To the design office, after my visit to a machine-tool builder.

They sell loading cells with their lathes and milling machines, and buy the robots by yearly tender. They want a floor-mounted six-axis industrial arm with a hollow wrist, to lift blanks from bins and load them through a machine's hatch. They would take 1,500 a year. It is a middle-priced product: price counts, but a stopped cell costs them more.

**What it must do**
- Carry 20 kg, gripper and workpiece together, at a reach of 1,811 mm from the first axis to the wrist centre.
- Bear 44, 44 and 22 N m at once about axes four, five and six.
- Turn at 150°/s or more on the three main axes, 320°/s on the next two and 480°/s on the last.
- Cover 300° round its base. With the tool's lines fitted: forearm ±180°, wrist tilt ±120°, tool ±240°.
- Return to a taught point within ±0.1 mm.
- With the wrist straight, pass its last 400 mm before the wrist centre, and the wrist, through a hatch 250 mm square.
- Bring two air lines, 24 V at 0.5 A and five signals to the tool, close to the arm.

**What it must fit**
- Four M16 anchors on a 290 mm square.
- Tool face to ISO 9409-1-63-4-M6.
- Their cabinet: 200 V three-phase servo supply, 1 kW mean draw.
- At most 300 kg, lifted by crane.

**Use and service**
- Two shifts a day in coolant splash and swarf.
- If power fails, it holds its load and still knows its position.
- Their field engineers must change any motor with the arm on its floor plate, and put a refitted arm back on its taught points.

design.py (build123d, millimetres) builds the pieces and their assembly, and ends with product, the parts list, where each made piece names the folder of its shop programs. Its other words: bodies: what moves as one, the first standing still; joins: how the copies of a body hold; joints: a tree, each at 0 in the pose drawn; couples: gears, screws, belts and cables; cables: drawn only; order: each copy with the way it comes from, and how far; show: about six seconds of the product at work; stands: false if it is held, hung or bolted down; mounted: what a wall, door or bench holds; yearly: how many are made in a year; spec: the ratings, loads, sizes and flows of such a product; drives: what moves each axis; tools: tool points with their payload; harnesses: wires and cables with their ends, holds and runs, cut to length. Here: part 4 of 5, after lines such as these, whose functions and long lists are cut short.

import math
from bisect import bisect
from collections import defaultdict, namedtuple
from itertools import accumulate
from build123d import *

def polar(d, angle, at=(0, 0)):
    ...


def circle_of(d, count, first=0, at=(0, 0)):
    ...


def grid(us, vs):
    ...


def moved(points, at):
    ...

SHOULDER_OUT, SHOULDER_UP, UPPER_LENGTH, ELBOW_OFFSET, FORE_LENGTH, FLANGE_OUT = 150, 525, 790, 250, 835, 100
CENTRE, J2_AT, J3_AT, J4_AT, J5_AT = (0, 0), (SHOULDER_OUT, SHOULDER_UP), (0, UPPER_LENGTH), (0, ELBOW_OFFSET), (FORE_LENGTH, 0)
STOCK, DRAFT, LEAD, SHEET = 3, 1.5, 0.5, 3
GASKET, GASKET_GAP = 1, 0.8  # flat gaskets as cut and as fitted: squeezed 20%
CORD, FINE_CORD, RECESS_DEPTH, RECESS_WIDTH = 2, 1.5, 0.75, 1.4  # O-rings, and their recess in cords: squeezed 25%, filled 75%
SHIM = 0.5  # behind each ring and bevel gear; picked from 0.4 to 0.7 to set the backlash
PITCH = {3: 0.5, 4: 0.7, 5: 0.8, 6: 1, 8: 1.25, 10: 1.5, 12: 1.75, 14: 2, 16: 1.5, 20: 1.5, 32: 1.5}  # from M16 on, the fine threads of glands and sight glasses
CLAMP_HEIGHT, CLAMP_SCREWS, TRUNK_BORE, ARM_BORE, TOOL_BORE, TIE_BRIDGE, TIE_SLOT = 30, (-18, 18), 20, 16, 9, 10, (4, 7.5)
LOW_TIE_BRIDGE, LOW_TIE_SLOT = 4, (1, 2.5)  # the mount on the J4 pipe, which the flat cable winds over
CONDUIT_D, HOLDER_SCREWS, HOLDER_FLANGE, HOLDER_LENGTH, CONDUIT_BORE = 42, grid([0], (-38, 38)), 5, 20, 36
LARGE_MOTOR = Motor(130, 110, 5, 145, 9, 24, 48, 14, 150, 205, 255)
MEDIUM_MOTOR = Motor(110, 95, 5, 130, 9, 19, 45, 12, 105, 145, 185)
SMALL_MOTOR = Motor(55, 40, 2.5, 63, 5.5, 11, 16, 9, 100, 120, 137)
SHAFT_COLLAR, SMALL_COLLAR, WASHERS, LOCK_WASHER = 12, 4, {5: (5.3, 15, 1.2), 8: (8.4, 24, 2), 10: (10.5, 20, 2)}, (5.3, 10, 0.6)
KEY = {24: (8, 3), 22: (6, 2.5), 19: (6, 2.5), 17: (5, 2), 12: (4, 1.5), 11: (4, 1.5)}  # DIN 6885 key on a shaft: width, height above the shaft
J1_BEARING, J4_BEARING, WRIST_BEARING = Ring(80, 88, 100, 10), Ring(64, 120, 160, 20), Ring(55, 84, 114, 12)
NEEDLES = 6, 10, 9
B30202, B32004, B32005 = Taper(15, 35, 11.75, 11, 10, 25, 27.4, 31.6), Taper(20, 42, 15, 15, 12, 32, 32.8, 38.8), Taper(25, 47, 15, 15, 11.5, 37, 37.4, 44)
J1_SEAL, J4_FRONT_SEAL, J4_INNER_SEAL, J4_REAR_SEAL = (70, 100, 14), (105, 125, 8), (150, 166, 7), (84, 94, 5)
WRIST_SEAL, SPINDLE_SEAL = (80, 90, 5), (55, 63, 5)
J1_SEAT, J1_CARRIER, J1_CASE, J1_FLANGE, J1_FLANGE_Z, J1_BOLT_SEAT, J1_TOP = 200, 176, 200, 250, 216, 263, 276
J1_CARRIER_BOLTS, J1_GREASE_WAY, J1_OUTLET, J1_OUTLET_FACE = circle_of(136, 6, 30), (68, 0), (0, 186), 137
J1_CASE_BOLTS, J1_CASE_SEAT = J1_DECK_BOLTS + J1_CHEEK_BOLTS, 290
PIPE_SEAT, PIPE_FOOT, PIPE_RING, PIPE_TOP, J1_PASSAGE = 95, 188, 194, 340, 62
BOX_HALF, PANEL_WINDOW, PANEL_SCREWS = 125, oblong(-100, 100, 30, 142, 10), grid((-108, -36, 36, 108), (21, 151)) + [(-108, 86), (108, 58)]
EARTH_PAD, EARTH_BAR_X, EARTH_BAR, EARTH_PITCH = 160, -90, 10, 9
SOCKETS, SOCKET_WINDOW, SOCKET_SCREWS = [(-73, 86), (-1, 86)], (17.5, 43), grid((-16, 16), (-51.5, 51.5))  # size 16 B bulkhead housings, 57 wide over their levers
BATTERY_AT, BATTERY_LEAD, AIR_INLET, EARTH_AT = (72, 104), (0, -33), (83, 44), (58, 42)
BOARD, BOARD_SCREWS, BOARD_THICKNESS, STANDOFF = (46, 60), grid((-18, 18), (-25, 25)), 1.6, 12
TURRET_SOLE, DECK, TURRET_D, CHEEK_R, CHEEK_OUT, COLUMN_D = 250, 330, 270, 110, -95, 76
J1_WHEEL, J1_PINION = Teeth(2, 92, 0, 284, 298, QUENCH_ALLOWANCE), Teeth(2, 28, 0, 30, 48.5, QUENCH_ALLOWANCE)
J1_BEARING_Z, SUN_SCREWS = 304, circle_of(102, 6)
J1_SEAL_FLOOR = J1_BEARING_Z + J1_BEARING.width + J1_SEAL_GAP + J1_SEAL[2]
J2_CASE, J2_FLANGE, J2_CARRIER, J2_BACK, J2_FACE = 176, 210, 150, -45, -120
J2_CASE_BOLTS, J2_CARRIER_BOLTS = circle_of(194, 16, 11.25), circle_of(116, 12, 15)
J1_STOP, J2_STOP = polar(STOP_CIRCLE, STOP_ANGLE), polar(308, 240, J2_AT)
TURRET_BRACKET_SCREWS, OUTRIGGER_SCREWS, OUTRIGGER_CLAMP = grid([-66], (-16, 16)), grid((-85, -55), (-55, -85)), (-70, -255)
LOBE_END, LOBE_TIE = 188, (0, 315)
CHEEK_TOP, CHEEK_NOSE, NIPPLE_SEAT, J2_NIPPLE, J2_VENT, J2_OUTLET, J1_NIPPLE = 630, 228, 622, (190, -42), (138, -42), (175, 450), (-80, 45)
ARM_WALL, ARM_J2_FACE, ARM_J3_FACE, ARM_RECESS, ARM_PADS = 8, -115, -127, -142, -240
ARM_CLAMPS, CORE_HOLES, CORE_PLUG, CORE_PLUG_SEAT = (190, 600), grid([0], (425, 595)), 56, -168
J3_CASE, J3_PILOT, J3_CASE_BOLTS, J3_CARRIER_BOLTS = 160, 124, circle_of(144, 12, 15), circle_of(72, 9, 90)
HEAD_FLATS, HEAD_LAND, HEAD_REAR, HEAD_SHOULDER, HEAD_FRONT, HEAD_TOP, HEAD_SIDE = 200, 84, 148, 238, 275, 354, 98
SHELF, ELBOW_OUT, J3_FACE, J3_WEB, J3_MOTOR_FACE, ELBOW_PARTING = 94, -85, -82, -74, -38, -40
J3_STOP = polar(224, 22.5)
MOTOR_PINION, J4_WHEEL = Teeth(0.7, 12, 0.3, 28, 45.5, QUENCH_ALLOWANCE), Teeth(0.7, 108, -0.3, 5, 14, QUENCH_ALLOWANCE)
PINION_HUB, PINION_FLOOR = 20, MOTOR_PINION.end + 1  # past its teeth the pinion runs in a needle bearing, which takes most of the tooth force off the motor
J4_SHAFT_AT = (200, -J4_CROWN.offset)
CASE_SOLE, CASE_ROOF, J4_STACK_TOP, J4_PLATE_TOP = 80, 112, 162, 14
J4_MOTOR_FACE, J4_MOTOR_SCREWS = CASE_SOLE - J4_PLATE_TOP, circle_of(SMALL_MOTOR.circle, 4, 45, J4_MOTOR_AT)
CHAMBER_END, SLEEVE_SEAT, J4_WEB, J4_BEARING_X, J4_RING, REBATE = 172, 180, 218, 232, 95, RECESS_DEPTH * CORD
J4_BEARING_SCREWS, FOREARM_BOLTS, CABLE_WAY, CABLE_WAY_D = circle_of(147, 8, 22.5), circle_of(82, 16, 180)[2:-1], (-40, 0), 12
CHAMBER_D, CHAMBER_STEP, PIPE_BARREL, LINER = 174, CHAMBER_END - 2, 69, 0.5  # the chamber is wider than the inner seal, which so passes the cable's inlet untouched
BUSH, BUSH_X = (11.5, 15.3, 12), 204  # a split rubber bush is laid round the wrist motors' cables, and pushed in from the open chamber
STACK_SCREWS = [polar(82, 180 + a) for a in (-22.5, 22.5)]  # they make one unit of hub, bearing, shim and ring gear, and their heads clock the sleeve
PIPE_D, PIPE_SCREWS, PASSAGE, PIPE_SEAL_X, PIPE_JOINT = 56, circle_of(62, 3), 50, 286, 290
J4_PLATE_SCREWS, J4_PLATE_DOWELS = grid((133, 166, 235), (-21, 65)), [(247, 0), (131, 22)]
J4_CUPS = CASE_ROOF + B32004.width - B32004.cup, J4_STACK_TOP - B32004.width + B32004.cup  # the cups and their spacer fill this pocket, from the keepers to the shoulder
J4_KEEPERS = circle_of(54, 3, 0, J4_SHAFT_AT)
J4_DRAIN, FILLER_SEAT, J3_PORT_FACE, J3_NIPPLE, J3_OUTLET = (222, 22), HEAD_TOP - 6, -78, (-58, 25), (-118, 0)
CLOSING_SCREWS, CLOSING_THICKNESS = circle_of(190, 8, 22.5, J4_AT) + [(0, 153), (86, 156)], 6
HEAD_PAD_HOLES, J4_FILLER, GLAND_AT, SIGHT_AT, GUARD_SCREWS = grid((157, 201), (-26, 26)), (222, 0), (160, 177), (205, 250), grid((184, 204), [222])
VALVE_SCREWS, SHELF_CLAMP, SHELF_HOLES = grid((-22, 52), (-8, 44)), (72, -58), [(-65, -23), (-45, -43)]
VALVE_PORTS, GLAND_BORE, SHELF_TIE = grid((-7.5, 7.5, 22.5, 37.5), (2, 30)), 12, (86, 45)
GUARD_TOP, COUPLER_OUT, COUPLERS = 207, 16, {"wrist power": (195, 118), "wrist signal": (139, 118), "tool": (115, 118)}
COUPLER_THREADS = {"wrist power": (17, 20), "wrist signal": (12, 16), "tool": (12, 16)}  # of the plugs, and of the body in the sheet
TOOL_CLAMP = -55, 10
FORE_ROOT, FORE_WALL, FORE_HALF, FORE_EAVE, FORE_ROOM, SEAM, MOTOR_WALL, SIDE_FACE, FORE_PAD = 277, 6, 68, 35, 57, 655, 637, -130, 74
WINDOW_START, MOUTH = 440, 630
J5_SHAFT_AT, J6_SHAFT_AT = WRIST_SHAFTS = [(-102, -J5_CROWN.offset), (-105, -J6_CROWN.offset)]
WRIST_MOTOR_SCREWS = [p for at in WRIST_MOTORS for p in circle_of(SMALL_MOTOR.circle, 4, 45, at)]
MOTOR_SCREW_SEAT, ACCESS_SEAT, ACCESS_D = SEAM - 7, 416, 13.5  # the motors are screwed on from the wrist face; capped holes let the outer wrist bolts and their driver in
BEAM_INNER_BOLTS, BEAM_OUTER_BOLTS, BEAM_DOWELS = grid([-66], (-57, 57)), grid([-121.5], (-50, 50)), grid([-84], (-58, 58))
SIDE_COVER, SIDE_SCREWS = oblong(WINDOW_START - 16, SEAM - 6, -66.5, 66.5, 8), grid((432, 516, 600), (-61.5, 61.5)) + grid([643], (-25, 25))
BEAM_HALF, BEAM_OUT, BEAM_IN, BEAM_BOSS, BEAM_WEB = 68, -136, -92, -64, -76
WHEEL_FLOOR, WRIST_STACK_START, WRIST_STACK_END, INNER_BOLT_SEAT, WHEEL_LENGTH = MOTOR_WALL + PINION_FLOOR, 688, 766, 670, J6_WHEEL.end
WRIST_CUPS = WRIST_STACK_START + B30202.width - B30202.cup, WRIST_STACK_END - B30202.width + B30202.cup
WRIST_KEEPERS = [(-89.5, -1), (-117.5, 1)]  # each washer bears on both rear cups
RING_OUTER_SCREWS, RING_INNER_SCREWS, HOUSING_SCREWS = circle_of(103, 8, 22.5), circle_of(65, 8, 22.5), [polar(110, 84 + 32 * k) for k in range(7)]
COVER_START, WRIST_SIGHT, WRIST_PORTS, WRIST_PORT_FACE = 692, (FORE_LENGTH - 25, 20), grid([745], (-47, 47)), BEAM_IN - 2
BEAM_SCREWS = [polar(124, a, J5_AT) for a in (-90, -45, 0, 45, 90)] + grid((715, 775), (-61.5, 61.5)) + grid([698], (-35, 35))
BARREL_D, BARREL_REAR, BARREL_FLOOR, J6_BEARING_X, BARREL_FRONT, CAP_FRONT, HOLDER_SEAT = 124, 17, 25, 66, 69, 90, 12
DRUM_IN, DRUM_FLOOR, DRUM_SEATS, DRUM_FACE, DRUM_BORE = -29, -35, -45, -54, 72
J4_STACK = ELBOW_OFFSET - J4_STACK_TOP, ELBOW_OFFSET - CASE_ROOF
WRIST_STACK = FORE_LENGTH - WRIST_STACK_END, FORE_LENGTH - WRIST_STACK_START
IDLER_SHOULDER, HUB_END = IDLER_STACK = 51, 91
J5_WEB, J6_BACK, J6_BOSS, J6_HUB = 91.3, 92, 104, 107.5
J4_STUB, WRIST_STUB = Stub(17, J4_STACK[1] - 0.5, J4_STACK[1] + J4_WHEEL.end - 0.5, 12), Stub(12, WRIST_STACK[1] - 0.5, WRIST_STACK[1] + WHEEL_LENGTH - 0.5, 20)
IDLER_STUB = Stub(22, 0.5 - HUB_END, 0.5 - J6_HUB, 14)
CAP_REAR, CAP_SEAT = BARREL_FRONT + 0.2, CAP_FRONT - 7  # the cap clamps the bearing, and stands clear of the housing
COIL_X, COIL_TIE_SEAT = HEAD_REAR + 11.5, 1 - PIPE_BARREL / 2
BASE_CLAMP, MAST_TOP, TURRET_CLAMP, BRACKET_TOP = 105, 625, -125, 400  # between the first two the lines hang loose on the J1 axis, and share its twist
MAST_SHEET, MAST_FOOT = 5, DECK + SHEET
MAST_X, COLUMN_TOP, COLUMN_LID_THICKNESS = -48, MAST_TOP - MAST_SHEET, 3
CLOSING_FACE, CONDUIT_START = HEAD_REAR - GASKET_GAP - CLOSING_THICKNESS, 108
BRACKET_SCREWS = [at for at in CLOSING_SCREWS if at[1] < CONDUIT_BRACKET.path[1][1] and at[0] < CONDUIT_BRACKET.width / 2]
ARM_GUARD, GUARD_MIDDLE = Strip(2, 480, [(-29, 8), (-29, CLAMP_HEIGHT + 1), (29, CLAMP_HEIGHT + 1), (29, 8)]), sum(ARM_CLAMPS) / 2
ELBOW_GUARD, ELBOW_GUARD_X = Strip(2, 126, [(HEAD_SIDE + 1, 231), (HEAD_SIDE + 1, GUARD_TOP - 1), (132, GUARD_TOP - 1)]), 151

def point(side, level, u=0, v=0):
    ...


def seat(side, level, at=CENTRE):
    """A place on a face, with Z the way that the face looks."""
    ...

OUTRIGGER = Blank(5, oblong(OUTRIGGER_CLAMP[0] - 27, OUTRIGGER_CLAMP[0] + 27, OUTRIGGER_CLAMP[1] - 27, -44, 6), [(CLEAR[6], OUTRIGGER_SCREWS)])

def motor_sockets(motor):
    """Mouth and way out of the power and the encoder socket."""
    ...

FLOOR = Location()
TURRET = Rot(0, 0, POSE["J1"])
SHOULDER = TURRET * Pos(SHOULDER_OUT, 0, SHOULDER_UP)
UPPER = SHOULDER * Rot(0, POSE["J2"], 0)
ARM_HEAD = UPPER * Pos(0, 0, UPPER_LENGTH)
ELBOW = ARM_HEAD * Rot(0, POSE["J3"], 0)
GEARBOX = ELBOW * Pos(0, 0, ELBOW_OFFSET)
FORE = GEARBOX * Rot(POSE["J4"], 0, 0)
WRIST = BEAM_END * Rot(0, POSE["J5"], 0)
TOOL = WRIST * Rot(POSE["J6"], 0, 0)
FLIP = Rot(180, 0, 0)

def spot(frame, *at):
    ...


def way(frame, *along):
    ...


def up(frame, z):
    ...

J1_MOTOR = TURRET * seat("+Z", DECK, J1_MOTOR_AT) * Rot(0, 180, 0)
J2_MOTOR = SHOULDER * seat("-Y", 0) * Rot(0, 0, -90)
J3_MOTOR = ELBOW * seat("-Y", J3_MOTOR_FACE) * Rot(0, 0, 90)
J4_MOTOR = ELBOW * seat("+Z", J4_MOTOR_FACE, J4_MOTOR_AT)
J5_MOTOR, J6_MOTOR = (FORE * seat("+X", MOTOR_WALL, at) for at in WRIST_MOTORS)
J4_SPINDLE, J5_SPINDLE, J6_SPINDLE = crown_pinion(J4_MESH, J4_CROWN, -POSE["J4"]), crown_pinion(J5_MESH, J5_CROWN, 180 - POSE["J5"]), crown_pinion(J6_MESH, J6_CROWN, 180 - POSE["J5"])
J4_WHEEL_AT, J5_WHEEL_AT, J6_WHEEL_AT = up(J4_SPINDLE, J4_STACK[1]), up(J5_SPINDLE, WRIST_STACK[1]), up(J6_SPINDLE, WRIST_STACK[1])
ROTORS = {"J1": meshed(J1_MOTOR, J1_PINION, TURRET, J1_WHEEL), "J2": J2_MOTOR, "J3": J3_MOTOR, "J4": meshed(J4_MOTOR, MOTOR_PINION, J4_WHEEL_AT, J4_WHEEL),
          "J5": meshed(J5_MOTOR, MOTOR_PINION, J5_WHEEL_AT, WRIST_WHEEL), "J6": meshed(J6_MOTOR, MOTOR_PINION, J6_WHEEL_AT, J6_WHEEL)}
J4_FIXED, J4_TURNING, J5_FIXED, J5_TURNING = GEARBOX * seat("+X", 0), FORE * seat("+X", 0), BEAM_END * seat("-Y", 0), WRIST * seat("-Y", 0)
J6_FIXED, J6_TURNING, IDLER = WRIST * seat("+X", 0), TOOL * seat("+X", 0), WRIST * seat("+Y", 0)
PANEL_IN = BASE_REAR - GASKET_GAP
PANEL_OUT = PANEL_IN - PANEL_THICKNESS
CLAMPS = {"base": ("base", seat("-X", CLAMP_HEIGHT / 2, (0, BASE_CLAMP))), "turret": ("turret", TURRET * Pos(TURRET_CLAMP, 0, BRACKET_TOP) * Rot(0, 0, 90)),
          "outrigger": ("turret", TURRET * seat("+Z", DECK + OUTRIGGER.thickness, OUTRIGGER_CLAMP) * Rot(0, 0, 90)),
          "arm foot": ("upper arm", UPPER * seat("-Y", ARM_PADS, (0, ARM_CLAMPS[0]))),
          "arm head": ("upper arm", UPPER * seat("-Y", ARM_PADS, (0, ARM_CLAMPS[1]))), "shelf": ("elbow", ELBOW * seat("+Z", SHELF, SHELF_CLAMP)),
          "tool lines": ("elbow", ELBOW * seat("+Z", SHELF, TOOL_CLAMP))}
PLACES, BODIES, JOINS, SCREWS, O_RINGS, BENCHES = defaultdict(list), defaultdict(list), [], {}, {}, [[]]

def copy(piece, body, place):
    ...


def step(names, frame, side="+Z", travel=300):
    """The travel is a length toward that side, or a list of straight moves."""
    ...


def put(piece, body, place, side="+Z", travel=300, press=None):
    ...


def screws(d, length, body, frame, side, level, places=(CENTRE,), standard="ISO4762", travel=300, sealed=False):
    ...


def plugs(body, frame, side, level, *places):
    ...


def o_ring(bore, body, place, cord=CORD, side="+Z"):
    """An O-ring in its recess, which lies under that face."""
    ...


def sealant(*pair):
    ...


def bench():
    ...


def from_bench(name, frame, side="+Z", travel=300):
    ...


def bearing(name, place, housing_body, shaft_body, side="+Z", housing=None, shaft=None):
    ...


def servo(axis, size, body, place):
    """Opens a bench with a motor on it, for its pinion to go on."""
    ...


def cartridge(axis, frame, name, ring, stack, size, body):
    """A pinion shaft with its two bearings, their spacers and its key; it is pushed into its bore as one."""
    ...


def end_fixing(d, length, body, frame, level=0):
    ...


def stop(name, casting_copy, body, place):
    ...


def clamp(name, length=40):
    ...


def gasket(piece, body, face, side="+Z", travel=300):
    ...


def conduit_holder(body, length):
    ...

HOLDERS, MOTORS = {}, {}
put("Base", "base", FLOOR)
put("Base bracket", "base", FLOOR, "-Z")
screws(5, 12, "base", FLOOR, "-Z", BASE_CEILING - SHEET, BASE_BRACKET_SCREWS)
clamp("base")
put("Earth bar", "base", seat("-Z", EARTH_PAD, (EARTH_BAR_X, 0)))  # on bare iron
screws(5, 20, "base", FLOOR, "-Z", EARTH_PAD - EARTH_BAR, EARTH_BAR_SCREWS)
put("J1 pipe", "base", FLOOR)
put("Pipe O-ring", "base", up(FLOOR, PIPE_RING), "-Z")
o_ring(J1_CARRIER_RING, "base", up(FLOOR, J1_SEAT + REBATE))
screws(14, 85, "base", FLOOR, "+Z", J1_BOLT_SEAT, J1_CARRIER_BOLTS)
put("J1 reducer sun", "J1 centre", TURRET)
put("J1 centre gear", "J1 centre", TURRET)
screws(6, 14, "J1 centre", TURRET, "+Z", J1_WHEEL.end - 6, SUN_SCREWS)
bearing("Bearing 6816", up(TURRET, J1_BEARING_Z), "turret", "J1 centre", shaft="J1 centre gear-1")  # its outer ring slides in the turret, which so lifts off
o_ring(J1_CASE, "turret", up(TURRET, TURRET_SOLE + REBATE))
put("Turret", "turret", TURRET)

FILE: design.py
put("J1 lip seal", "turret", up(TURRET, J1_SEAL_FLOOR) * FLIP, press="Turret-1")
stop("Stop", "Turret-1", "turret", TURRET * seat("-Z", TURRET_SOLE, J1_STOP))
stop("Arm stop", "Turret-1", "turret", TURRET * seat("-Y", CHEEK_OUT, J2_STOP))
from_bench("turret", FLOOR)
screws(10, 55, "turret", TURRET, "+Z", J1_CASE_SEAT, J1_CASE_BOLTS, travel=420)
o_ring(LARGE_MOTOR.pilot, "turret", J1_MOTOR * FLIP)
MOTORS["J1"] = servo("J1", "Large", "turret", J1_MOTOR)
put("J1 pinion", "J1 rotor", ROTORS["J1"])
put("Pinion washer", "J1 rotor", up(ROTORS["J1"], J1_PINION.end))
screws(8, 20, "J1 rotor", ROTORS["J1"], "+Z", J1_PINION.end + 2, standard="ISO7380")
from_bench("J1 motor", FLOOR)
screws(8, 30, "turret", J1_MOTOR, "-Z", -LARGE_MOTOR.flange, circle_of(LARGE_MOTOR.circle, 4, 45))

put("Grease nipple", "turret", TURRET * seat("+Z", DECK, J1_NIPPLE))
plugs("base", FLOOR, "+X", J1_OUTLET_FACE, J1_OUTLET)
put("J1 pipe grommet", "base", up(FLOOR, PIPE_TOP), travel=40, press="J1 pipe-1")
put("Turret bracket", "turret", TURRET)
bench()
put("Cable mast", "turret", TURRET)
HOLDERS["mast"] = put("Column gland", "turret", up(TURRET, MAST_TOP), travel=40)
put("Column lid", "turret", TURRET, "-Z")
put("Gland nut M32", "turret", TURRET * seat("-Z", COLUMN_TOP - COLUMN_LID_THICKNESS))
JOINS.append([put("Cable column", "turret", TURRET, "-Z"), "Column lid-1", "glue"])  # epoxy
from_bench("cable column", TURRET)
sealant("Cable column-1", "Turret-1")
screws(5, 16, "turret", TURRET, "+Z", MAST_FOOT + MAST_SHEET, TURRET_BRACKET_SCREWS)
put("Outrigger", "turret", up(TURRET, DECK))
screws(6, 16, "turret", TURRET, "+Z", DECK + OUTRIGGER.thickness, OUTRIGGER_SCREWS)
clamp("turret")
clamp("outrigger", 35)
HOLDERS["lobe tie"] = put("Tie mount", "turret", TURRET * seat("+Y", LOBE_END, LOBE_TIE) * Rot(0, 0, 90))

# J2 and the upper arm
o_ring(J2_CASE, "turret", SHOULDER * seat("-Y", CHEEK_OUT))
step([copy("J2 reducer case", "turret", SHOULDER), copy("J2 reducer carrier", "upper arm", UPPER)], SHOULDER, "-Y")
screws(8, 25, "turret", SHOULDER, "-Y", CHEEK_OUT - 10, J2_CASE_BOLTS)
o_ring(LARGE_MOTOR.pilot, "turret", J2_MOTOR * FLIP)
MOTORS["J2"] = servo("J2", "Large", "turret", J2_MOTOR)
put("J2 input gear", "J2 rotor", J2_MOTOR)
screws(8, 25, "J2 rotor", J2_MOTOR, "+Z", LARGE_MOTOR.reach + 8)
from_bench("J2 motor", J2_MOTOR, "-Z")
screws(8, 30, "turret", J2_MOTOR, "-Z", -LARGE_MOTOR.flange, circle_of(LARGE_MOTOR.circle, 4, 45))
put("Grease nipple", "turret", TURRET * seat("+Z", NIPPLE_SEAT, J2_NIPPLE))
plugs("turret", TURRET, "+Z", CHEEK_TOP, J2_VENT)
plugs("turret", TURRET, "+Y", 0, J2_OUTLET)
bench()
put("Upper arm", "upper arm", UPPER)
for at in CORE_HOLES:
    put("Core plug", "upper arm", UPPER * seat("+Y", CORE_PLUG_SEAT, at), press="Upper arm-1")
from_bench("upper arm", UPPER, "-Y")
screws(12, 40, "upper arm", UPPER, "-Y", ARM_RECESS, J2_CARRIER_BOLTS)
sealant("Upper arm-1", "J2 reducer carrier-1")
plugs("upper arm", UPPER, "-Y", ARM_RECESS, CENTRE)
clamp("arm foot", length=None)
clamp("arm head", length=None)
step([copy("J3 reducer case", "upper arm", ARM_HEAD), copy("J3 reducer carrier", "elbow", ELBOW)], UPPER, "+Y")
screws(6, 30, "upper arm", ARM_HEAD, "+Y", ARM_J3_FACE + 19, J3_CASE_BOLTS)
plugs("upper arm", ARM_HEAD, "-X", J3_PORT_FACE, J3_OUTLET)

# Elbow housing, J3 and the J4 gearbox
bench()
put("Elbow housing", "elbow", ELBOW)
stop("Arm stop", "Elbow housing-1", "elbow", ELBOW * seat("-Y", ELBOW_OUT, J3_STOP))
from_bench("elbow housing", ELBOW, "+Y")
sealant("Elbow housing-1", "J3 reducer carrier-1")
step([copy("Washer M10", "elbow", ELBOW * seat("+Y", J3_WEB, at)) for at in J3_CARRIER_BOLTS], ELBOW, "+Y")
screws(10, 20, "elbow", ELBOW, "+Y", J3_WEB + WASHERS[10][2], J3_CARRIER_BOLTS)
o_ring(MEDIUM_MOTOR.pilot, "elbow", J3_MOTOR * FLIP)
MOTORS["J3"] = servo("J3", "Medium", "elbow", J3_MOTOR)
put("J3 input gear", "J3 rotor", J3_MOTOR)
screws(8, 25, "J3 rotor", J3_MOTOR, "+Z", MEDIUM_MOTOR.reach + 8)
from_bench("J3 motor", J3_MOTOR, "-Z")
screws(8, 30, "elbow", J3_MOTOR, "-Z", -MEDIUM_MOTOR.flange, circle_of(MEDIUM_MOTOR.circle, 4, 45))
put("Grease nipple", "elbow", ELBOW * seat("-X", J3_PORT_FACE, J3_NIPPLE))
put("J4 front seal", "elbow", up(J4_FIXED, HEAD_FRONT) * FLIP, "-Z", press="Elbow housing-1")
bench()
put("J4 hub", "forearm", J4_TURNING)
put("Dowel", "forearm", FORE * seat("+X", FORE_ROOT - 5, STACK_SCREWS[0]), press="J4 hub-1")
o_ring(J4_RING, "forearm", up(J4_TURNING, J4_BEARING_X + J4_BEARING.width + REBATE), side="-Z")
step([copy("J4 bearing outer ring", "elbow", up(J4_FIXED, J4_BEARING_X)), copy("J4 bearing inner ring", "forearm", up(J4_TURNING, J4_BEARING_X))], ELBOW, "-X")
put("J4 shim", "forearm", FORE * seat("-X", J4_BEARING_X))
o_ring(J4_RING, "forearm", FORE * seat("-X", J4_BEARING_X - REBATE))
put("J4 ring gear", "forearm", FORE * seat("-X", J4_SHAFT_AT[0]))
screws(5, 45, "forearm", FORE, "-X", J4_WEB, STACK_SCREWS)
from_bench("J4 output", ELBOW, "-X")
screws(6, 30, "elbow", GEARBOX, "+X", HEAD_FRONT - 7, J4_BEARING_SCREWS, sealed=True)
put("Needle bearing", "elbow", up(J4_MOTOR, PINION_FLOOR), "-Z", press="Elbow housing-1")
cartridge("J4", J4_SPINDLE, "Bearing 32004", B32004, J4_STACK, "J4", "elbow")
for at in J4_KEEPERS:
    end_fixing(5, 10, "elbow", ELBOW * seat("-Z", J4_CUPS[0], at))
put("J4 wheel", "J4 shaft", J4_WHEEL_AT, press="J4 pinion shaft-1")
end_fixing(8, 20, "J4 shaft", J4_WHEEL_AT, J4_WHEEL.end)
for at in J4_PLATE_DOWELS:
    put("Dowel", "elbow", ELBOW * seat("-Z", CASE_SOLE + 5, at), press="Elbow housing-1")
bench()
put("J4 motor plate", "elbow", up(ELBOW, J4_MOTOR_FACE))
gasket("J4 plate gasket", "elbow", up(ELBOW, CASE_SOLE - GASKET_GAP))
from_bench("J4 motor plate", ELBOW, "-Z")
screws(5, 14, "elbow", ELBOW, "-Z", J4_MOTOR_FACE + 9, J4_PLATE_SCREWS)
MOTORS["J4"] = servo("J4", "Small", "elbow", J4_MOTOR)
from_bench("J4 motor", ELBOW, "-Z")
screws(5, 16, "elbow", J4_MOTOR, "-Z", -SMALL_MOTOR.flange, circle_of(SMALL_MOTOR.circle, 4, 45))
plugs("elbow", ELBOW, "-Z", J4_MOTOR_FACE, J4_DRAIN)
plugs("elbow", ELBOW, "+Z", FILLER_SEAT, J4_FILLER)
o_ring(J4_RING, "forearm", FORE * seat("-X", J4_WEB - REBATE))
put("J4 inner seal", "elbow", up(J4_FIXED, CHAMBER_END + 1), "-Z", press="Elbow housing-1")
put("Sight glass", "elbow", ELBOW * seat("-Y", -HEAD_SIDE, SIGHT_AT))
put("Cable gland", "elbow", ELBOW * seat("+Y", HEAD_SIDE, GLAND_AT))
put("Elbow guard", "elbow", ELBOW * Pos(ELBOW_GUARD_X, 0, 0) * Rot(0, 0, 90), "+X")
screws(5, 10, "elbow", ELBOW, "+Y", HEAD_SIDE + ELBOW_GUARD.thickness, GUARD_SCREWS, "ISO7380")
for name, at in COUPLERS.items():
    HOLDERS[name] = put(f"{name.capitalize()} coupler", "elbow", ELBOW * seat("+Z", GUARD_TOP, at), travel=60)
    put(f"Gland nut M{COUPLER_THREADS[name][1]}", "elbow", ELBOW * seat("-Z", GUARD_TOP - ELBOW_GUARD.thickness, at), travel=60)
put("J4 sleeve", "forearm", J4_TURNING, "-Z")

# Forearm with the J5 and J6 motors
bench()
put("Forearm", "forearm", FORE)
JOINS.append([put("Forearm pipe", "forearm", J4_TURNING, travel=400), "Forearm-1", "glue"])  # epoxy, which also seals both seats
from_bench("forearm", FORE, "+X")
screws(6, 110, "forearm", FORE, "-X", SLEEVE_SEAT, FOREARM_BOLTS)
JOINS.append([put("Sleeve liner", "forearm", up(J4_TURNING, CHAMBER_END - LINER), "-Z"), "J4 sleeve-1", "glue"])
for axis, place in (("J5", J5_MOTOR), ("J6", J6_MOTOR)):
    MOTORS[axis] = servo(axis, "Wrist", "forearm", place)
    from_bench(f"{axis} motor", FORE, travel=[(-PINION_FLOOR - NEEDLES[2] - 0.5, 0, 0), (0, -150, 0)])
screws(5, 20, "forearm", FORE, "+X", MOTOR_SCREW_SEAT, WRIST_MOTOR_SCREWS, sealed=True)
put("Cable bush", "forearm", FORE * seat("-X", BUSH_X + BUSH[2] / 2, CABLE_WAY), press="J4 sleeve-1")
bench()
put("J4 pipe", "forearm", J4_TURNING)
put("J4 pipe O-ring", "forearm", up(J4_TURNING, PIPE_SEAL_X))
HOLDERS["coil tie"] = put("Low tie mount", "forearm", FORE * seat("-Z", COIL_TIE_SEAT, (COIL_X, 0)))
from_bench("J4 pipe", J4_TURNING, "-Z")
screws(3, 40, "forearm", FORE, "-X", HEAD_REAR - 9, PIPE_SCREWS)
put("J4 pipe grommet", "forearm", FORE * seat("-X", HEAD_REAR - 9), press="J4 pipe-1")
for at in BEAM_DOWELS:
    put("Dowel", "forearm", FORE * seat("+X", SEAM - 5, at), press="Forearm-1")

# Wrist unit
bench()
put("Wrist beam", "forearm", FORE)
for place in (J5_MOTOR, J6_MOTOR):
    put("Needle bearing", "forearm", up(place, PINION_FLOOR), "-Z", press="Wrist beam-1")
put("Wrist seal", "forearm", up(J5_FIXED, -BEAM_BOSS), "-Z", press="Wrist beam-1")
step([copy("Wrist bearing outer ring", "forearm", up(J5_FIXED, -BEAM_WEB)), copy("Wrist bearing inner ring", "wrist", up(J5_TURNING, -BEAM_WEB))], J5_FIXED)
screws(4, 14, "forearm", J5_FIXED, "+Z", 7.5 - BEAM_WEB, RING_OUTER_SCREWS)
put("J5 hub", "wrist", J5_TURNING, "-Z")
put("Wrist shim", "wrist", up(J5_TURNING, WRIST_BEARING.width - BEAM_WEB))
put("J5 ring gear", "wrist", up(J5_TURNING, -J5_SHAFT_AT[0]))
screws(4, 25, "wrist", J5_TURNING, "+Z", J5_WEB, RING_INNER_SCREWS, "ISO10642")
idler_cone = bearing("Bearing 32005", up(J5_TURNING, IDLER_SHOULDER), "wrist", "J6 idler", "-Z", "J5 hub-1")[1]
put("Bevel pinion", "J6 idler", IDLER, press=idler_cone)
put("Idler spacer", "J6 idler", up(J5_TURNING, IDLER_SHOULDER + B32005.cone))
bearing("Bearing 32005", up(J5_TURNING, HUB_END) * FLIP, "wrist", "J6 idler", "-Z", "J5 hub-1")
put("Idler shim", "J6 idler", up(J5_TURNING, HUB_END))
put("Idler key", "J6 idler", IDLER, travel=[(6, 0, 0), (0, 0, -60)])
put("J6 ring gear", "J6 idler", up(J5_TURNING, -J6_SHAFT_AT[0]), press="Bevel pinion-1")
put("Pinion washer", "J6 idler", up(J5_TURNING, J6_HUB))
screws(8, 20, "J6 idler", J5_TURNING, "+Z", J6_HUB + 2, standard="ISO7380")
for axis, frame in (("J5", J5_SPINDLE), ("J6", J6_SPINDLE)):
    cartridge(axis, frame, "Bearing 30202", B30202, WRIST_STACK, "Wrist", "forearm")
for at in WRIST_KEEPERS:
    end_fixing(5, 10, "forearm", FORE * seat("-X", WRIST_CUPS[0], at))
put("Wrist wheel", "J5 shaft", J5_WHEEL_AT, press="J5 pinion shaft-1")
put("J6 wheel", "J6 shaft", J6_WHEEL_AT, press="J6 pinion shaft-1")
for axis, frame in (("J5", J5_SPINDLE), ("J6", J6_SPINDLE)):
    end_fixing(5, 12, f"{axis} shaft", frame, WRIST_STACK[1] + WHEEL_LENGTH)
from_bench("wrist drive", FORE, "+X")
sealant("Wrist beam-1", "Forearm-1")
screws(8, 30, "forearm", FORE, "+X", INNER_BOLT_SEAT, BEAM_INNER_BOLTS, travel=35)
screws(8, 35, "forearm", FORE, "-X", MOTOR_WALL, BEAM_OUTER_BOLTS)
for at in BEAM_OUTER_BOLTS:
    put("Access cap", "forearm", FORE * seat("-X", ACCESS_SEAT, at), travel=60, press="Forearm-1")
plugs("forearm", FORE, "+Y", WRIST_PORT_FACE, *WRIST_PORTS)
o_ring(DRUM_BORE, "wrist", WRIST * seat("-Y", DRUM_FACE), FINE_CORD, "-Z")
put("Wrist housing", "wrist", WRIST, "+Y")
screws(5, 16, "wrist", WRIST, "+Y", DRUM_SEATS, HOUSING_SCREWS)
put("Spindle seal", "wrist", up(J6_FIXED, BARREL_FLOOR - SPINDLE_SEAL[2]), press="Wrist housing-1")
bench()  # the J6 output is built up in the open, and goes into the housing as one
put("J6 cap", "wrist", J6_FIXED)
put("Wrist seal", "wrist", up(J6_FIXED, CAP_FRONT) * FLIP, "-Z", press="J6 cap-1")
step([copy("Wrist bearing outer ring", "wrist", up(J6_FIXED, J6_BEARING_X)), copy("Wrist bearing inner ring", "flange", up(J6_TURNING, J6_BEARING_X))], J6_FIXED, "-Z")
put("Tool flange", "flange", J6_TURNING)
put("Wrist shim", "flange", up(J6_TURNING, J6_BEARING_X - SHIM), "-Z")
put("Bevel gear", "flange", TOOL * seat("-X", 0))
screws(4, 35, "flange", J6_TURNING, "+Z", FLANGE_OUT - 7, RING_INNER_SCREWS, sealed=True)
o_ring(WRIST_BEARING.outside, "wrist", WRIST * seat("-X", BARREL_FRONT), FINE_CORD)
from_bench("J6 output", J6_FIXED)
screws(4, 25, "wrist", J6_FIXED, "+Z", CAP_SEAT, RING_OUTER_SCREWS, sealed=True)
conduit_holder("wrist", 12)

# Valves, connector plate and covers
put("Valve block", "elbow", ELBOW)
screws(5, 16, "elbow", ELBOW, "+Z", SHELF + 6, VALVE_SCREWS)
clamp("shelf")
clamp("tool lines")
HOLDERS["shelf tie"] = put("Tie mount", "elbow", ELBOW * seat("+Z", SHELF, SHELF_TIE))
gasket("Connector gasket", "base", seat("+X", PANEL_IN), "-Z")
bench()
put("Connector plate", "base", seat("+X", PANEL_OUT))
for piece, at in zip(("Power socket", "Signal socket"), SOCKETS):
    put(piece, "base", seat("-X", PANEL_OUT, at))
    screws(4, 8, "base", FLOOR, "-X", PANEL_OUT - 4, moved(SOCKET_SCREWS, at))
put("Air inlet", "base", seat("-X", PANEL_OUT, AIR_INLET))
put("Air inlet nut", "base", seat("+X", PANEL_IN, AIR_INLET))
put("Earth lock washer", "base", seat("+X", PANEL_IN, EARTH_AT))
put("Earth screw", "base", seat("+X", PANEL_IN + LOCK_WASHER[2], EARTH_AT))
put("Battery box", "base", seat("+X", PANEL_OUT, BATTERY_AT) * Rot(0, 180, 0))
step([copy("Standoff", "base", seat("+X", PANEL_IN, at)) for at in moved(BOARD_SCREWS, BATTERY_AT)], FLOOR, "+X")
put("Backup board", "base", seat("+X", PANEL_IN + STANDOFF, BATTERY_AT))
screws(3, 6, "base", FLOOR, "+X", PANEL_IN + STANDOFF + BOARD_THICKNESS, moved(BOARD_SCREWS, BATTERY_AT))
from_bench("connector plate", FLOOR, "-X")
screws(5, 16, "base", FLOOR, "-X", PANEL_OUT, PANEL_SCREWS)
put("Arm guard", "upper arm", UPPER * seat("-Y", ARM_PADS, (0, GUARD_MIDDLE)))
screws(5, 40, "upper arm", UPPER, "-Y", ARM_PADS - CLAMP_HEIGHT - ARM_GUARD.thickness, grid(CLAMP_SCREWS, ARM_CLAMPS))
gasket("Closing gasket", "elbow", ELBOW * seat("+X", HEAD_REAR - GASKET_GAP), "-Z", 60)
bench()
put("Closing plate", "elbow", ELBOW * seat("+X", HEAD_REAR - GASKET_GAP) * Rot(0, 180, 0))
JOINS.append([put("Plate liner", "elbow", up(J4_FIXED, HEAD_REAR - GASKET_GAP)), "Closing plate-1", "glue"])
from_bench("closing plate", ELBOW, "-X", 60)
put("J4 rear seal", "elbow", up(J4_FIXED, HEAD_REAR - GASKET_GAP - CLOSING_THICKNESS), "-Z", press="Closing plate-1")
screws(5, 16, "elbow", ELBOW, "-X", CLOSING_FACE, [at for at in CLOSING_SCREWS if at not in BRACKET_SCREWS], "ISO7380", 60)
bench()
put("Conduit bracket", "elbow", ELBOW)
conduit_holder("elbow", 8)
from_bench("conduit bracket", ELBOW, travel=[(-10, 0, 0), (0, 0, 230)])
screws(5, 20, "elbow", ELBOW, "-X", CLOSING_FACE - SHEET, BRACKET_SCREWS, travel=60)
for name, places in (("Forearm", SIDE_SCREWS), ("Wrist", BEAM_SCREWS)):
    gasket(f"{name} gasket", "forearm", FORE * seat("-Y", SIDE_FACE))
    bench()
    put(f"{name} cover", "forearm", FORE * seat("-Y", SIDE_FACE - GASKET_GAP))
    if name == "Wrist":
        put("Sight glass", "forearm", FORE * seat("-Y", SIDE_FACE - GASKET_GAP - SHEET, WRIST_SIGHT))
        put("Sight glass nut", "forearm", FORE * seat("+Y", SIDE_FACE - GASKET_GAP, WRIST_SIGHT))
    from_bench(f"{name.lower()} cover", FORE, "-Y")
    screws(4, 12, "forearm", FORE, "-Y", SIDE_FACE - GASKET_GAP - SHEET, places, "ISO7380")


# ================================================================ Wiring
# The cabinet, with its amplifiers, contactors and stop circuit, is left out: its two cables end at the panel sockets.
#   200 V three-phase from the amplifiers, at the power socket. J1 and J2 draw 16 A (40 at the peak) and J3 6.5 A (16), on its 40 A contacts; J4 to J6 3 A (5), on its 10 A contacts.
#   Earth from that socket's leading PE contact to a bar on the base casting, and from there to each motor and to the connector plate.
#   24 V from the brake outputs, at the power socket: 0.9, 0.6 and 0.3 A. The stop circuit cuts both, and the springs apply the brakes.
#   5 V 0.1 A, one RS-485 pair and the battery pair for each encoder, in one screened cable, at the signal socket.
#   24 V 0.05 A from four robot outputs to the valves' four coils, at the signal socket.
#   24 V 0.7 A, fused in the cabinet, four inputs, one output and the hand-broken signal, in one screened cable from the signal socket, by the tool coupler, to the flange's mouth.
#   6 V from the battery box, through the backup board's fuse and diode, to each encoder. The cells are changed with the controller on.
#   Air at 5 bar from the inlet to the valves, and from two of them through the J4 pipe and the conduit to the flange's mouth.
# Each screen's drain wire has a contact of its own in every plug, from the encoder's case to the signal socket; the cabinet takes it to its earth plate.
# The forearm's harness, which flexes at J4, unplugs at two couplers on the elbow. Crimped contacts are drawn through J1 and J4, and then click into their housings.
def end(on, by, frame, at, out, row=(0, 1, 0), **more):
    return {"on": on, "by": by, "at": spot(frame, *at), "out": way(frame, *out), "row": way(frame, *row), **more}


def hold(frame, at, along, **more):
    return {"at": spot(frame, *at), "along": way(frame, *along), **more}


def led(frame, *points):
    return [spot(frame, *p) for p in points]


def run(*via, cover="sleeve"):
    return {"via": via, "cover": cover} if cover else list(via)


def valve_port(k, by):
    return end("Valve block-1", by, ELBOW, (*VALVE_PORTS[k], SHELF + 74), (0, 0, 1))


def coupler_end(name, by, side, **more):
    return end(HOLDERS[name], by, ELBOW, (*COUPLERS[name], GUARD_TOP + side * COUPLER_OUT), (0, 0, side), **more)


def cable(kind, d, cores, start, finish, first=0, last=0):
    """Its cores (net, colour, amps) lie on the pins that follow first and last."""
    return {"kind": kind, "d": d, "from": start, "to": finish, "cores": [[net, str(first + pin), str(last + pin), colour, amps] for pin, (net, colour, amps) in enumerate(cores, 1)]}


ENCODER_CABLE, TOOL_CABLE, MOTOR_CABLE = ("6x0.14 screened robot cable, twisted pairs", 4.4), ("8x0.14 screened robot cable", 4.8), ("6x0.34 PTFE robot cable", 5)
TOOL_CORES = [("TOOL_24V", "brown", 0.7), ("TOOL_0V", "blue", 0.7), ("RI1", "white", 0.05), ("RI2", "green", 0.05), ("RI3", "pink", 0.05), ("RI4", "yellow", 0.05),
              ("RO5", "black", 0.05), ("HAND_BROKEN", "red", 0.05), ("TOOL_SCREEN", "grey", 0)]
WRIST_PLUGS = {"wrist power": "M17 12", "wrist signal": "M12 17"}
ENDS = {name: end(f"{name.capitalize()} socket-1", by, FLOOR, (PANEL_OUT + 10, *at), (1, 0, 0), (0, 0, 1), amps=amps, keyed="coding pins", fitted_in_place=True)
        for (name, by, amps), at in zip((("power", "heavy-duty 34", 40), ("signal", "heavy-duty 72", 10)), SOCKETS)}
ENDS |= {"earth": end("Earth screw-1", "ring M5", FLOOR, (PANEL_IN, *EARTH_AT), (0, -1, 0), (1, 0, 0)), "backup": {"board": "Backup board-1", "ref": "J2", "fitted_in_place": True},
         "earth bar": end("Earth bar-1", "ferrule", FLOOR, (EARTH_BAR_X - EARTH_BAR / 2, 0, EARTH_PAD - EARTH_BAR / 2), (-1, 0, 0), pitch=EARTH_PITCH),
         "panel fork": hold(FLOOR, (-66, 0, 40), (1, 0, 0), by="strip"),  # the encoder cables' jackets end here, and their battery pairs part from the rest
         "air": end("Air inlet-1", "fitting", FLOOR, (PANEL_OUT + 16, *AIR_INLET), (1, 0, 0)), "supply": valve_port(3, "fitting"), "valves": valve_port(1, "M8 6"),
         "tool": coupler_end("tool", "M12 12", -1), **{name: coupler_end(name, by, -1) for name, by in WRIST_PLUGS.items()}}
FORE_ENDS, FORE_CABLES = {name: coupler_end(name, by, 1, fitted_in_place=True) for name, by in WRIST_PLUGS.items()}, []
WIRES = [["PE", "power.PE", "earth bar.7", "AWG12 green-yellow flex"], ["PE", "earth bar.8", "earth.1", "AWG12 green-yellow flex"],
         ["VBAT_SENSE", "backup.13", "signal.36", "AWG26 violet flex", 0.001], ["GND", "backup.14", "signal.37", "AWG26 black flex", 0.001],
         *[[net, f"signal.{31 + k}", f"valves.{k + 1}", "AWG26 grey flex", 0.2 if k == 4 else 0.05] for k, net in enumerate(("RO1", "RO2", "RO3", "RO4", "RO_0V"))]]
CABLES = [{"kind": "PU hose 6x4 black", "d": 6, "from": "air", "to": "supply"}, cable(*TOOL_CABLE, TOOL_CORES, "signal", "tool", 37)]

for n, (axis, motor, place, gauge, amps, brake_amps) in enumerate((
        ("J1", LARGE_MOTOR, J1_MOTOR, 12, 16, 0.9), ("J2", LARGE_MOTOR, J2_MOTOR, 12, 16, 0.9), ("J3", MEDIUM_MOTOR, J3_MOTOR, 18, 6.5, 0.6),
        ("J4", SMALL_MOTOR, J4_MOTOR, 22, 3, 0.3), ("J5", SMALL_MOTOR, J5_MOTOR, 22, 3, 0.3), ("J6", SMALL_MOTOR, J6_MOTOR, 22, 3, 0.3))):
    small, (power, encoder), beyond_j4, second = motor is SMALL_MOTOR, motor_sockets(motor), axis in ("J5", "J6"), axis == "J6"
    (FORE_ENDS if beyond_j4 else ENDS).update({
        f"{axis}M": end(MOTORS[axis][2 if small else 1], "M12 power 6" if small else "M23 6", place, *power, keyed="marked with its axis"),
        f"{axis}E": end(MOTORS[axis][2], "M8 8" if small else "M12 8", place, *encoder, keyed="marked with its axis")})
    motor_cores = [(f"{axis}_U", "red", amps), (f"{axis}_V", "white", amps), (f"{axis}_W", "black", amps), ("PE", "green-yellow", 0), (f"{axis}_BK", "yellow", brake_amps), (f"{axis}_BKC", "blue", brake_amps)]
    motor_sources = [*(f"power.{3 * n + k}" for k in (1, 2, 3)), f"earth bar.{n + 1}", f"power.{19 + 2 * n}", f"power.{20 + 2 * n}"]
    encoder_cores = [(f"{axis}_5V", "red", 0.1), (f"{axis}_0V", "black", 0.1), (f"{axis}_SD", "blue", 0.1), (f"{axis}_XSD", "white", 0.1), (f"{axis}_SCREEN", "grey", 0),
                     (f"VBAT{n + 1}", "orange", 0.001), ("GND", "brown", 0.001)]
    encoder_sources = [*(f"signal.{5 * n + k}" for k in range(1, 6)), f"backup.{2 * n + 1}", f"backup.{2 * n + 2}"]
    for pin, ((net, colour, load), source) in enumerate(zip(motor_cores, motor_sources), 1):
        WIRES.append([net, source, f"wrist power.{6 * second + pin}" if beyond_j4 else f"{axis}M.{pin}", f"AWG{gauge if pin < 5 else 22} {colour} PTFE flex", load])
    for pin, ((net, colour, load), source) in enumerate(zip(encoder_cores, encoder_sources), 1):
        WIRES.append([net, source, f"panel fork.{7 * n + pin}", f"AWG26 {colour} PTFE flex", load])
    CABLES.append(cable(*ENCODER_CABLE, encoder_cores, "panel fork", "wrist signal" if beyond_j4 else f"{axis}E", 7 * n, 7 * second))
    if beyond_j4:
        FORE_CABLES += [cable(*MOTOR_CABLE, motor_cores, "wrist power", f"{axis}M", 6 * second), cable(*ENCODER_CABLE, encoder_cores, "wrist signal", f"{axis}E", 7 * second)]
for plug in ("J4M", "J4E"):
    ENDS[plug] |= {"exit": way(ELBOW, 0, 1, 0), "row": way(ELBOW, 1, 0, 0)}  # angled plugs

HOLDS = {name: hold(place, (0, 0, CLAMP_HEIGHT / 2), (0, 1, 0), by=HOLDERS[name]) for name, (_, place) in CLAMPS.items()}
HOLDS |= {"mast": hold(TURRET, (0, 0, MAST_TOP + 5), (0, 0, 1), by=HOLDERS["mast"]), "turret fork": hold(TURRET, (-152, 0, 415), (1, 0, 0)), "J1 fork": hold(TURRET, (-205, 70, 420), (0, 1, 0)),
          "J2 fork": hold(TURRET, (50, 206, 317), (1, 0, 0)), "shelf fork": hold(ELBOW, (SHELF_CLAMP[0], -25, 109), (0, 1, 0)), "elbow fork": hold(ELBOW, (SHELF_TIE[0], 70, 111), (0, 1, 0)),
          "J4 fork": hold(ELBOW, (158, 110, -30), (0, 0, 1)),
          "lobe tie": hold(TURRET, (LOBE_TIE[0], LOBE_END + TIE_BRIDGE + 5, LOBE_TIE[1]), (1, 0, 0), tie=HOLDERS["lobe tie"]),
          "shelf tie": hold(ELBOW, (*SHELF_TIE, SHELF + TIE_BRIDGE + 7), (0, 1, 0), tie=HOLDERS["shelf tie"])}
RUNS = [
    run("power", 150, "panel fork"), run("signal", 125, "panel fork", cover="twisted"), run("backup", 185, "panel fork"), run("earth", 200, "panel fork", cover=None), run("air", 190, "panel fork", cover=None),
    run("earth bar", 185, [-140, 0, 105], "panel fork", cover=None),
    run("panel fork", 110, [-19, 0, 55], "base"),
    run("base", 520, [0, 0, 230], [0, 0, 450], "mast", cover=None),  # loose and greased inside the pipe and the column: each line twists by itself, 340 degrees a metre at most
    run("mast", 450, *led(TURRET, (-52, 0, 705), (-100, 0, 625), (-74, 0, 470)), "turret"),
    run("turret", 27, "turret fork"),
    run("turret fork", 105, *led(TURRET, (-192, 20, 416)), "J1 fork"),
    run("J1 fork", 170, *led(TURRET, (-208, 118, 460), (-185, 120, 508)), "J1M"),
    run("J1 fork", 280, *led(TURRET, (-215, 130, 470), (-175, 125, 560)), "J1E"),
    run("J1 fork", 320, *led(TURRET, (-175, 160, 380), (-80, 205, 325)), "lobe tie", 51, "J2 fork"),
    run("J2 fork", 145, *led(TURRET, (125, 192, 335)), "J2M"),
    run("J2 fork", 175, *led(TURRET, (130, 232, 360)), "J2E"),
    run("turret fork", 415, *led(TURRET, (-222, -60, 402), (-222, -170, 372), (-150, -248, 352)), "outrigger"),
    run("outrigger", 500, *led(TURRET, (40, -262, 365), (125, -275, 470)), *led(UPPER, (0, -262, 90)), "arm foot"),
    run("arm foot", 415, "arm head"),
    run("arm head", 470, *led(UPPER, (0, -262, 700), (15, -265, 810), (70, -215, 885), (118, -125, 855)), "shelf"),
    run("shelf", 33, "shelf fork"),
    run("shelf fork", 280, *led(ELBOW, (78, 30, 150), (58, 42, 220), (20, 34, 230)), "supply", cover=None),
    run("shelf fork", 290, *led(ELBOW, (70, 45, 150), (45, 62, 230), (3, 42, 245)), "valves", cover="grey sleeve"),
    run("shelf fork", 73, "shelf tie", 25, "elbow fork"),
    run("elbow fork", 215, *led(ELBOW, (68, 115, 145), (35, 100, 190), (5, 87, 170)), "J3M"),
    run("elbow fork", 210, *led(ELBOW, (70, 135, 125), (35, 150, 150), (4, 130, 130)), "J3E", cover="grey sleeve"),
    run("elbow fork", 200, *led(ELBOW, (105, 118, 85), (148, 114, 20)), "J4 fork"),
    run("J4 fork", 120, "J4M"), run("J4 fork", 115, "J4E"),
    run("elbow fork", 175, *led(ELBOW, (115, 112, 92), (170, 120, 95)), "wrist power"), run("elbow fork", 95, "wrist signal", cover="grey sleeve"), run("elbow fork", 80, "tool", cover=None)]
# From the gland to the tie on the J4 pipe, the four jacketed cables are bonded side by side.
# This flat cable winds and unwinds in grease like a clock spring. It is laid with J4 at zero, midway between tight on the pipe and spread against the wall
COIL_LENGTH, COIL_TURNS, COIL_PITCH = 1660, 4, 11
COIL_CORE = 2 * (LOW_TIE_BRIDGE - COIL_TIE_SEAT) + MOTOR_CABLE[1]
COIL = [(COIL_X, *polar(COIL_CORE + 2 * COIL_PITCH * a / 360, 270 + a)) for a in range(360 * COIL_TURNS, 29, -30)]
FORE_HOLDS = {"gland fork": hold(ELBOW, (GLAND_AT[0], 175, 250), (0, 0, 1)),
              "gland": hold(ELBOW, (GLAND_AT[0], HEAD_SIDE + 3.5, GLAND_AT[1]), (0, 1, 0), row=way(ELBOW, 1, 0, 0), by="Cable gland-1"),
              "coil tie": hold(FORE, (COIL_X, 0, -COIL_CORE / 2), (0, -1, 0), row=way(FORE, 1, 0, 0), tie=HOLDERS["coil tie"], after="@J4 pipe"),
              "sleeve": hold(FORE, (BUSH_X, *CABLE_WAY), (1, 0, 0), by="Cable bush-1", after="Cable bush-1"), "wrist fork": hold(FORE, (380, -42, 0), (1, -0.4, 0))}
FORE_RUNS = [
    run("wrist power", 145, *led(ELBOW, (185, 148, 315)), "gland fork", cover="grey sleeve"),
    run("wrist signal", 140, *led(ELBOW, (140, 148, 308)), "gland fork", cover="grey sleeve"),
    run("gland fork", 115, *led(ELBOW, (GLAND_AT[0], 160, 192)), "gland", cover="grey sleeve"),
    run("gland", COIL_LENGTH, *led(GEARBOX, (COIL_X, 32, -77), *COIL), "coil tie", cover="bonded"),
    run("coil tie", 96, *led(FORE, (COIL_X + 3, -31, -27)), "sleeve", 178, *led(FORE, (310, *CABLE_WAY)), "wrist fork", cover=None),
    *[run("wrist fork", length, axis + plug, cover=None) for axis in ("J5", "J6") for plug, length in (("M", 90), ("E", 110))]]
CONDUIT_MOUTH, CONDUIT_ARCH, CONDUIT_TAIL = (MOUTH, -3, 0), (765, -14, 58), 250
# The tool's lines are gripped only on the shelf. Their loop pays out what J5 draws, and the whole length from there to the tool shares the twist of J4 and J6.
TOOL_LOOP = [(-62, -58, 140), (-75, -65, 225), (-35, -25, 285), (45, 0, 262)]
HARNESSES = [
    {"name": "Arm", "after": "@connector plate", "ends": ENDS, "holds": {name: at for name, at in HOLDS.items() if name != "tool lines"}, "runs": RUNS, "wires": WIRES, "cables": CABLES},
    {"name": "Forearm", "after": "@J6 motor", "ends": FORE_ENDS, "holds": FORE_HOLDS, "runs": FORE_RUNS, "wires": [], "cables": FORE_CABLES},
    {"name": "Battery", "after": "Backup board-1",
     "ends": {"box": end("Battery box-1", "lead", FLOOR, (PANEL_OUT + 7, *moved([BATTERY_LEAD], BATTERY_AT)[0]), (1, 0, 0), pitch=2), "board": {"board": "Backup board-1", "ref": "J1"}},
     "holds": {}, "runs": [["box", 37, "board"]], "wires": [["+6V", "box.1", "board.1", "AWG24 red", 0.01], ["GND", "box.2", "board.2", "AWG24 black", 0.01]]},
    {"name": "Tool",
     "ends": {"valve": end("Valve block-1", "fitting", ELBOW, (0, VALVE_PORTS[0][1], SHELF + 74), (0, 0, 1), (1, 0, 0), pitch=15), "coupler": coupler_end("tool", "M12 12", 1),
              "tool": {"by": "open", "body": "flange", "at": spot(TOOL, FLANGE_OUT, 0, 0), "out": way(TOOL, -1, 0, 0)}},
     "holds": {"fork": hold(ELBOW, (TOOL_CLAMP[0], TOOL_CLAMP[1] + 28, SHELF + CLAMP_HEIGHT / 2), (0, 1, 0)), "clamp": HOLDS["tool lines"]},
     "runs": [run("valve", 240, *led(ELBOW, (-18, 12, 215), (-45, 55, 195), (-55, 78, 140)), "fork", cover=None),
              run("coupler", 365, *led(ELBOW, (75, 118, 305), (0, 112, 260), (-52, 95, 150)), "fork", cover=None),
              run("fork", 28, "clamp", cover=None),
              run("clamp", 1260, *led(ELBOW, *TOOL_LOOP), *led(GEARBOX, (CONDUIT_START, 0, 0), (300, 0, 0)), *led(FORE, CONDUIT_MOUTH, CONDUIT_ARCH), *led(WRIST, (0, 0, 0)), "tool", cover=None)],
     "wires": [], "cables": [*[{"kind": "PU hose 4x2.5 grey", "d": 4, "from": "valve", "to": "tool"}] * 2, cable(*TOOL_CABLE, TOOL_CORES, "coupler", "tool")]}]


def sheath(d, finish, *through):
    return {"d": d, "finish": finish, "through": [[body, spot(frame, *at), way(frame, *along)] for body, frame, at, along in through]}


AHEAD = 1, 0, 0
CONDUIT = [
    # The guide tube round the tool's lines. With it fitted, the controller keeps J5 to 140 and J6 to 270 degrees each way.
    # Only the wrist's holder locks it. Its tail slides in the J4 and forearm pipes, which reach from 139 to 630: it stands at 200 with J5 straight, at 360 at 140 degrees and at 440 at 180.
    sheath(CONDUIT_D, "black rubber", ("forearm", FORE, (CONDUIT_TAIL, 0, 0), AHEAD), ("forearm", FORE, CONDUIT_MOUTH, AHEAD),
           ("forearm", FORE, CONDUIT_ARCH, (1, 0.1, 0.25)), ("wrist", WRIST, (HOLDER_SEAT - HOLDER_LENGTH + 3, 0, 0), AHEAD)),
    sheath(CONDUIT_D, "black rubber", ("elbow", GEARBOX, (CONDUIT_START + HOLDER_LENGTH - 3, 0, 0), AHEAD), ("elbow", GEARBOX, (CHAMBER_END, 0, 0), AHEAD)),
    sheath(50, "black fabric", ("elbow", ELBOW, (5, -8, 278), (1, 0.25, -0.35)), ("elbow", GEARBOX, (CONDUIT_START - SHEET - 2, 0, 0), AHEAD)),
    sheath(44, "black fabric", ("upper arm", UPPER, (-1, -260, 655), (0, -0.2, 1)), ("upper arm", UPPER, (8, -275, 768), (0.3, 0.1, 1)), ("upper arm", UPPER, (76, -219, 852), (0.55, 0.85, 0.25)),
           ("elbow", ELBOW, (SHELF_CLAMP[0], -92, SHELF + 20), (0, 1, -0.1)))]

# ================================================================ Pieces
IRON, CAST_ALU, BAR_ALU, SHEET_ALU = "ductile iron", "aluminium A356", "aluminium 6061-T6", "aluminium 5052-H32"
GEAR_STEEL, C45, DC01, S235, NBR = "case-hardening steel 16MnCr5", "steel C45", "steel DC01", "mild steel S235", "rubber NBR"
YELLOW, GREY, BLACK, RED = "#f2b710 paint", "dark grey paint", "black paint", "#a3212b plastic"
MADE = [
    (IRON, GREY, ["Base"]),
    (IRON, YELLOW, ["Turret", "Upper arm"]),
    (CAST_ALU, YELLOW, ["Elbow housing", "Forearm", "Wrist beam", "Wrist housing"]),
    (C45, "blackened steel", ["J1 pipe", "J4 hub", "J4 sleeve", "J4 pipe"]),
    (GEAR_STEEL, "steel", ["J1 centre gear", "J1 pinion", "Motor pinion", "J4 wheel", "Wrist wheel", "J6 wheel", "J4 pinion shaft", "J5 pinion shaft", "J6 pinion shaft",
        "J4 ring gear", "J5 ring gear", "J6 ring gear", "Bevel pinion", "Bevel gear"]),
    (C45, "steel", ["J4 spacer", "Wrist spacer", "J4 inner spacer", "Wrist inner spacer", "Idler spacer"]),
    ("alloy steel 42CrMo4", "blackened steel", ["Stop pin", "Arm stop pin"]),
    ("TPU", "black rubber", ["Stop buffer", "Arm stop buffer"]),
    (BAR_ALU, "aluminium", ["Forearm pipe"]),
    (BAR_ALU, BLACK, ["Cable column", "Column lid"]),
    ("spring steel", "steel", ["J4 shim", "Wrist shim", "Idler shim"]),
    (C45, YELLOW, ["J5 hub"]),
    (BAR_ALU, YELLOW, ["J6 cap", "J4 motor plate"]),
    (C45, "nickel steel", ["Tool flange"]),
    (DC01, "zinc steel", ["Connector plate", "Base bracket", "Turret bracket"]),
    (SHEET_ALU, GREY, ["Closing plate"]),
    (SHEET_ALU, YELLOW, ["Forearm cover", "Wrist cover"]),
    (NBR, "black rubber", ["Closing gasket", "Forearm gasket", "Wrist gasket", "J4 plate gasket", "Connector gasket"]),
    ("PET", "white plastic", ["Sleeve liner", "Plate liner"]),
    (S235, "zinc steel", ["Outrigger", "Cable mast"]),
    (DC01, BLACK, ["Conduit bracket"]),
    (DC01, YELLOW, ["Arm guard", "Elbow guard"]),
    ("FR4", "green plastic", ["Backup board"]),
]
PIECES = {name: {"folder": name.lower().replace(" ", "_"), "material": material, "finish": finish} for material, finish, names in MADE for name in names}


def threads(d, side, start, end, places=(CENTRE,), male=False, pitch=None):
    return [{"male": male, "d": d, "pitch": pitch or PITCH[d], "from": list(point(side, start, *at)), "to": list(point(side, end, *at))} for at in places]


def buy(piece, name, finish=None, material=None, grams=None, tapped=None):
    PIECES[piece] = {key: value for key, value in (("bought", name), ("finish", finish), ("material", material), ("grams", grams), ("threads", tapped)) if value}


for size, motor, rating, grams in (("Large", LARGE_MOTOR, "2.5 kW 10 N m 5000 rpm", (7600, 2300, 400, 2700)), ("Medium", MEDIUM_MOTOR, "1.2 kW 4.5 N m 5000 rpm", (3800, 1300, 350, 1350)),
                                   *((size, SMALL_MOTOR, "0.6 kW 2 N m, 6000 rpm at most", (1250, 300, 80, 370)) for size in ("Small", "Wrist"))):
    tapped = size == "Wrist" and threads(5, "+Z", 0, -motor.flange, circle_of(motor.circle, 4, 45))
    name = f"AC servo motor 200 V {rating}, {motor.side} flange{' tapped M5' if tapped else ''}, with keyed shaft, shaft seal, spring-applied brake and absolute encoder"
    buy(f"{size} motor stator", name, BLACK, "steel", grams[0], tapped)
    buy(f"{size} motor brake", name, BLACK, "steel", grams[1])
    buy(f"{size} motor encoder", name, RED, "PA6", grams[2])
    buy(f"{size} motor rotor", name, "steel", "steel", grams[3], None if motor is SMALL_MOTOR else threads(8, "+Z", motor.reach, motor.reach - 22))
J1_UNIT, J2_UNIT, J3_UNIT = ("hollow cycloidal reducer 36.75:1, 1100 N m, with main bearings and seal", "cycloidal reducer 161:1, 1300 N m, with main bearings, seal and input gear",
                             "cycloidal reducer 160:1, 550 N m, with main bearings, seal and input gear")
buy("J1 reducer case", J1_UNIT, "blackened steel", "steel", 7800, threads(10, "+Z", TURRET_SOLE, TURRET_SOLE - 20, J1_CASE_BOLTS))
buy("J1 reducer carrier", J1_UNIT, "steel", "steel", 10700)
buy("J1 reducer sun", J1_UNIT, "steel", "steel", 830, threads(6, "+Z", J1_WHEEL.start, J1_TOP + 0.5, SUN_SCREWS))
buy("J2 reducer case", J2_UNIT, "blackened steel", "steel", 4800)
buy("J2 reducer carrier", J2_UNIT, "steel", "steel", 9000, threads(12, "+Y", J2_FACE, J2_FACE + 22, J2_CARRIER_BOLTS))
buy("J2 input gear", J2_UNIT, "steel", "steel", 650)
buy("J3 reducer case", J3_UNIT, "blackened steel", "steel", 2100, threads(8, "-X", J3_PORT_FACE, J3_PORT_FACE + 12, [J3_OUTLET]))
buy("J3 reducer carrier", J3_UNIT, "blackened steel", "steel", 3700, threads(10, "+Y", J3_FACE, J3_FACE - 16, J3_CARRIER_BOLTS))
buy("J3 input gear", J3_UNIT, "steel", "steel", 340)
for ring, j4_grams, wrist_grams, j1_grams, share in (("outer", 1300, 400, 90, 0.4), ("inner", 1150, 280, 60, 0.6)):
    buy(f"J4 bearing {ring} ring", "crossed roller bearing 64x160x20, preloaded, with mounting holes to order", "steel", "steel", j4_grams, ring == "outer" and threads(6, "+Z", J4_BEARING.width, 0, J4_BEARING_SCREWS))
    buy(f"Wrist bearing {ring} ring", "crossed roller bearing 55x114x12, preloaded, with mounting holes to order", "steel", "steel", wrist_grams)
    buy(f"Bearing 6816 {ring} ring", "deep groove ball bearing 80x100x10", "steel", "steel", j1_grams)
    for number, series, sizes, grams in ((30202, "", B30202, 55), (32004, " X", B32004, 100), (32005, " X", B32005, 115)):
        buy(f"Bearing {number} {ring} ring", "taper roller bearing {}{}, {}x{}x{}".format(number, series, *sizes), "steel", "steel", round(share * grams))
for size, stub, grams in (("J4", J4_STUB, 2.1), ("Wrist", WRIST_STUB, 2.4), ("Idler", IDLER_STUB, 3.6)):
    buy(f"{size} key", "parallel key DIN 6885 A {0}x{0}x{1}".format(KEY[stub.d][0], stub.key), "steel", "steel", grams)
buy("Needle bearing", "drawn cup needle roller bearing HK 0609, 6x10x9", "steel", "steel", 2.5)
for piece, sizes in (("J1 lip seal", J1_SEAL), ("J4 front seal", J4_FRONT_SEAL), ("J4 inner seal", J4_INNER_SEAL), ("J4 rear seal", J4_REAR_SEAL), ("Wrist seal", WRIST_SEAL), ("Spindle seal", SPINDLE_SEAL)):
    buy(piece, "rotary shaft lip seal {}x{}x{} NBR".format(*sizes), "black rubber", NBR)
for piece, (standard, d, length) in SCREWS.items():
    buy(piece, f"{standard} M{d}x{length}", "blackened steel")
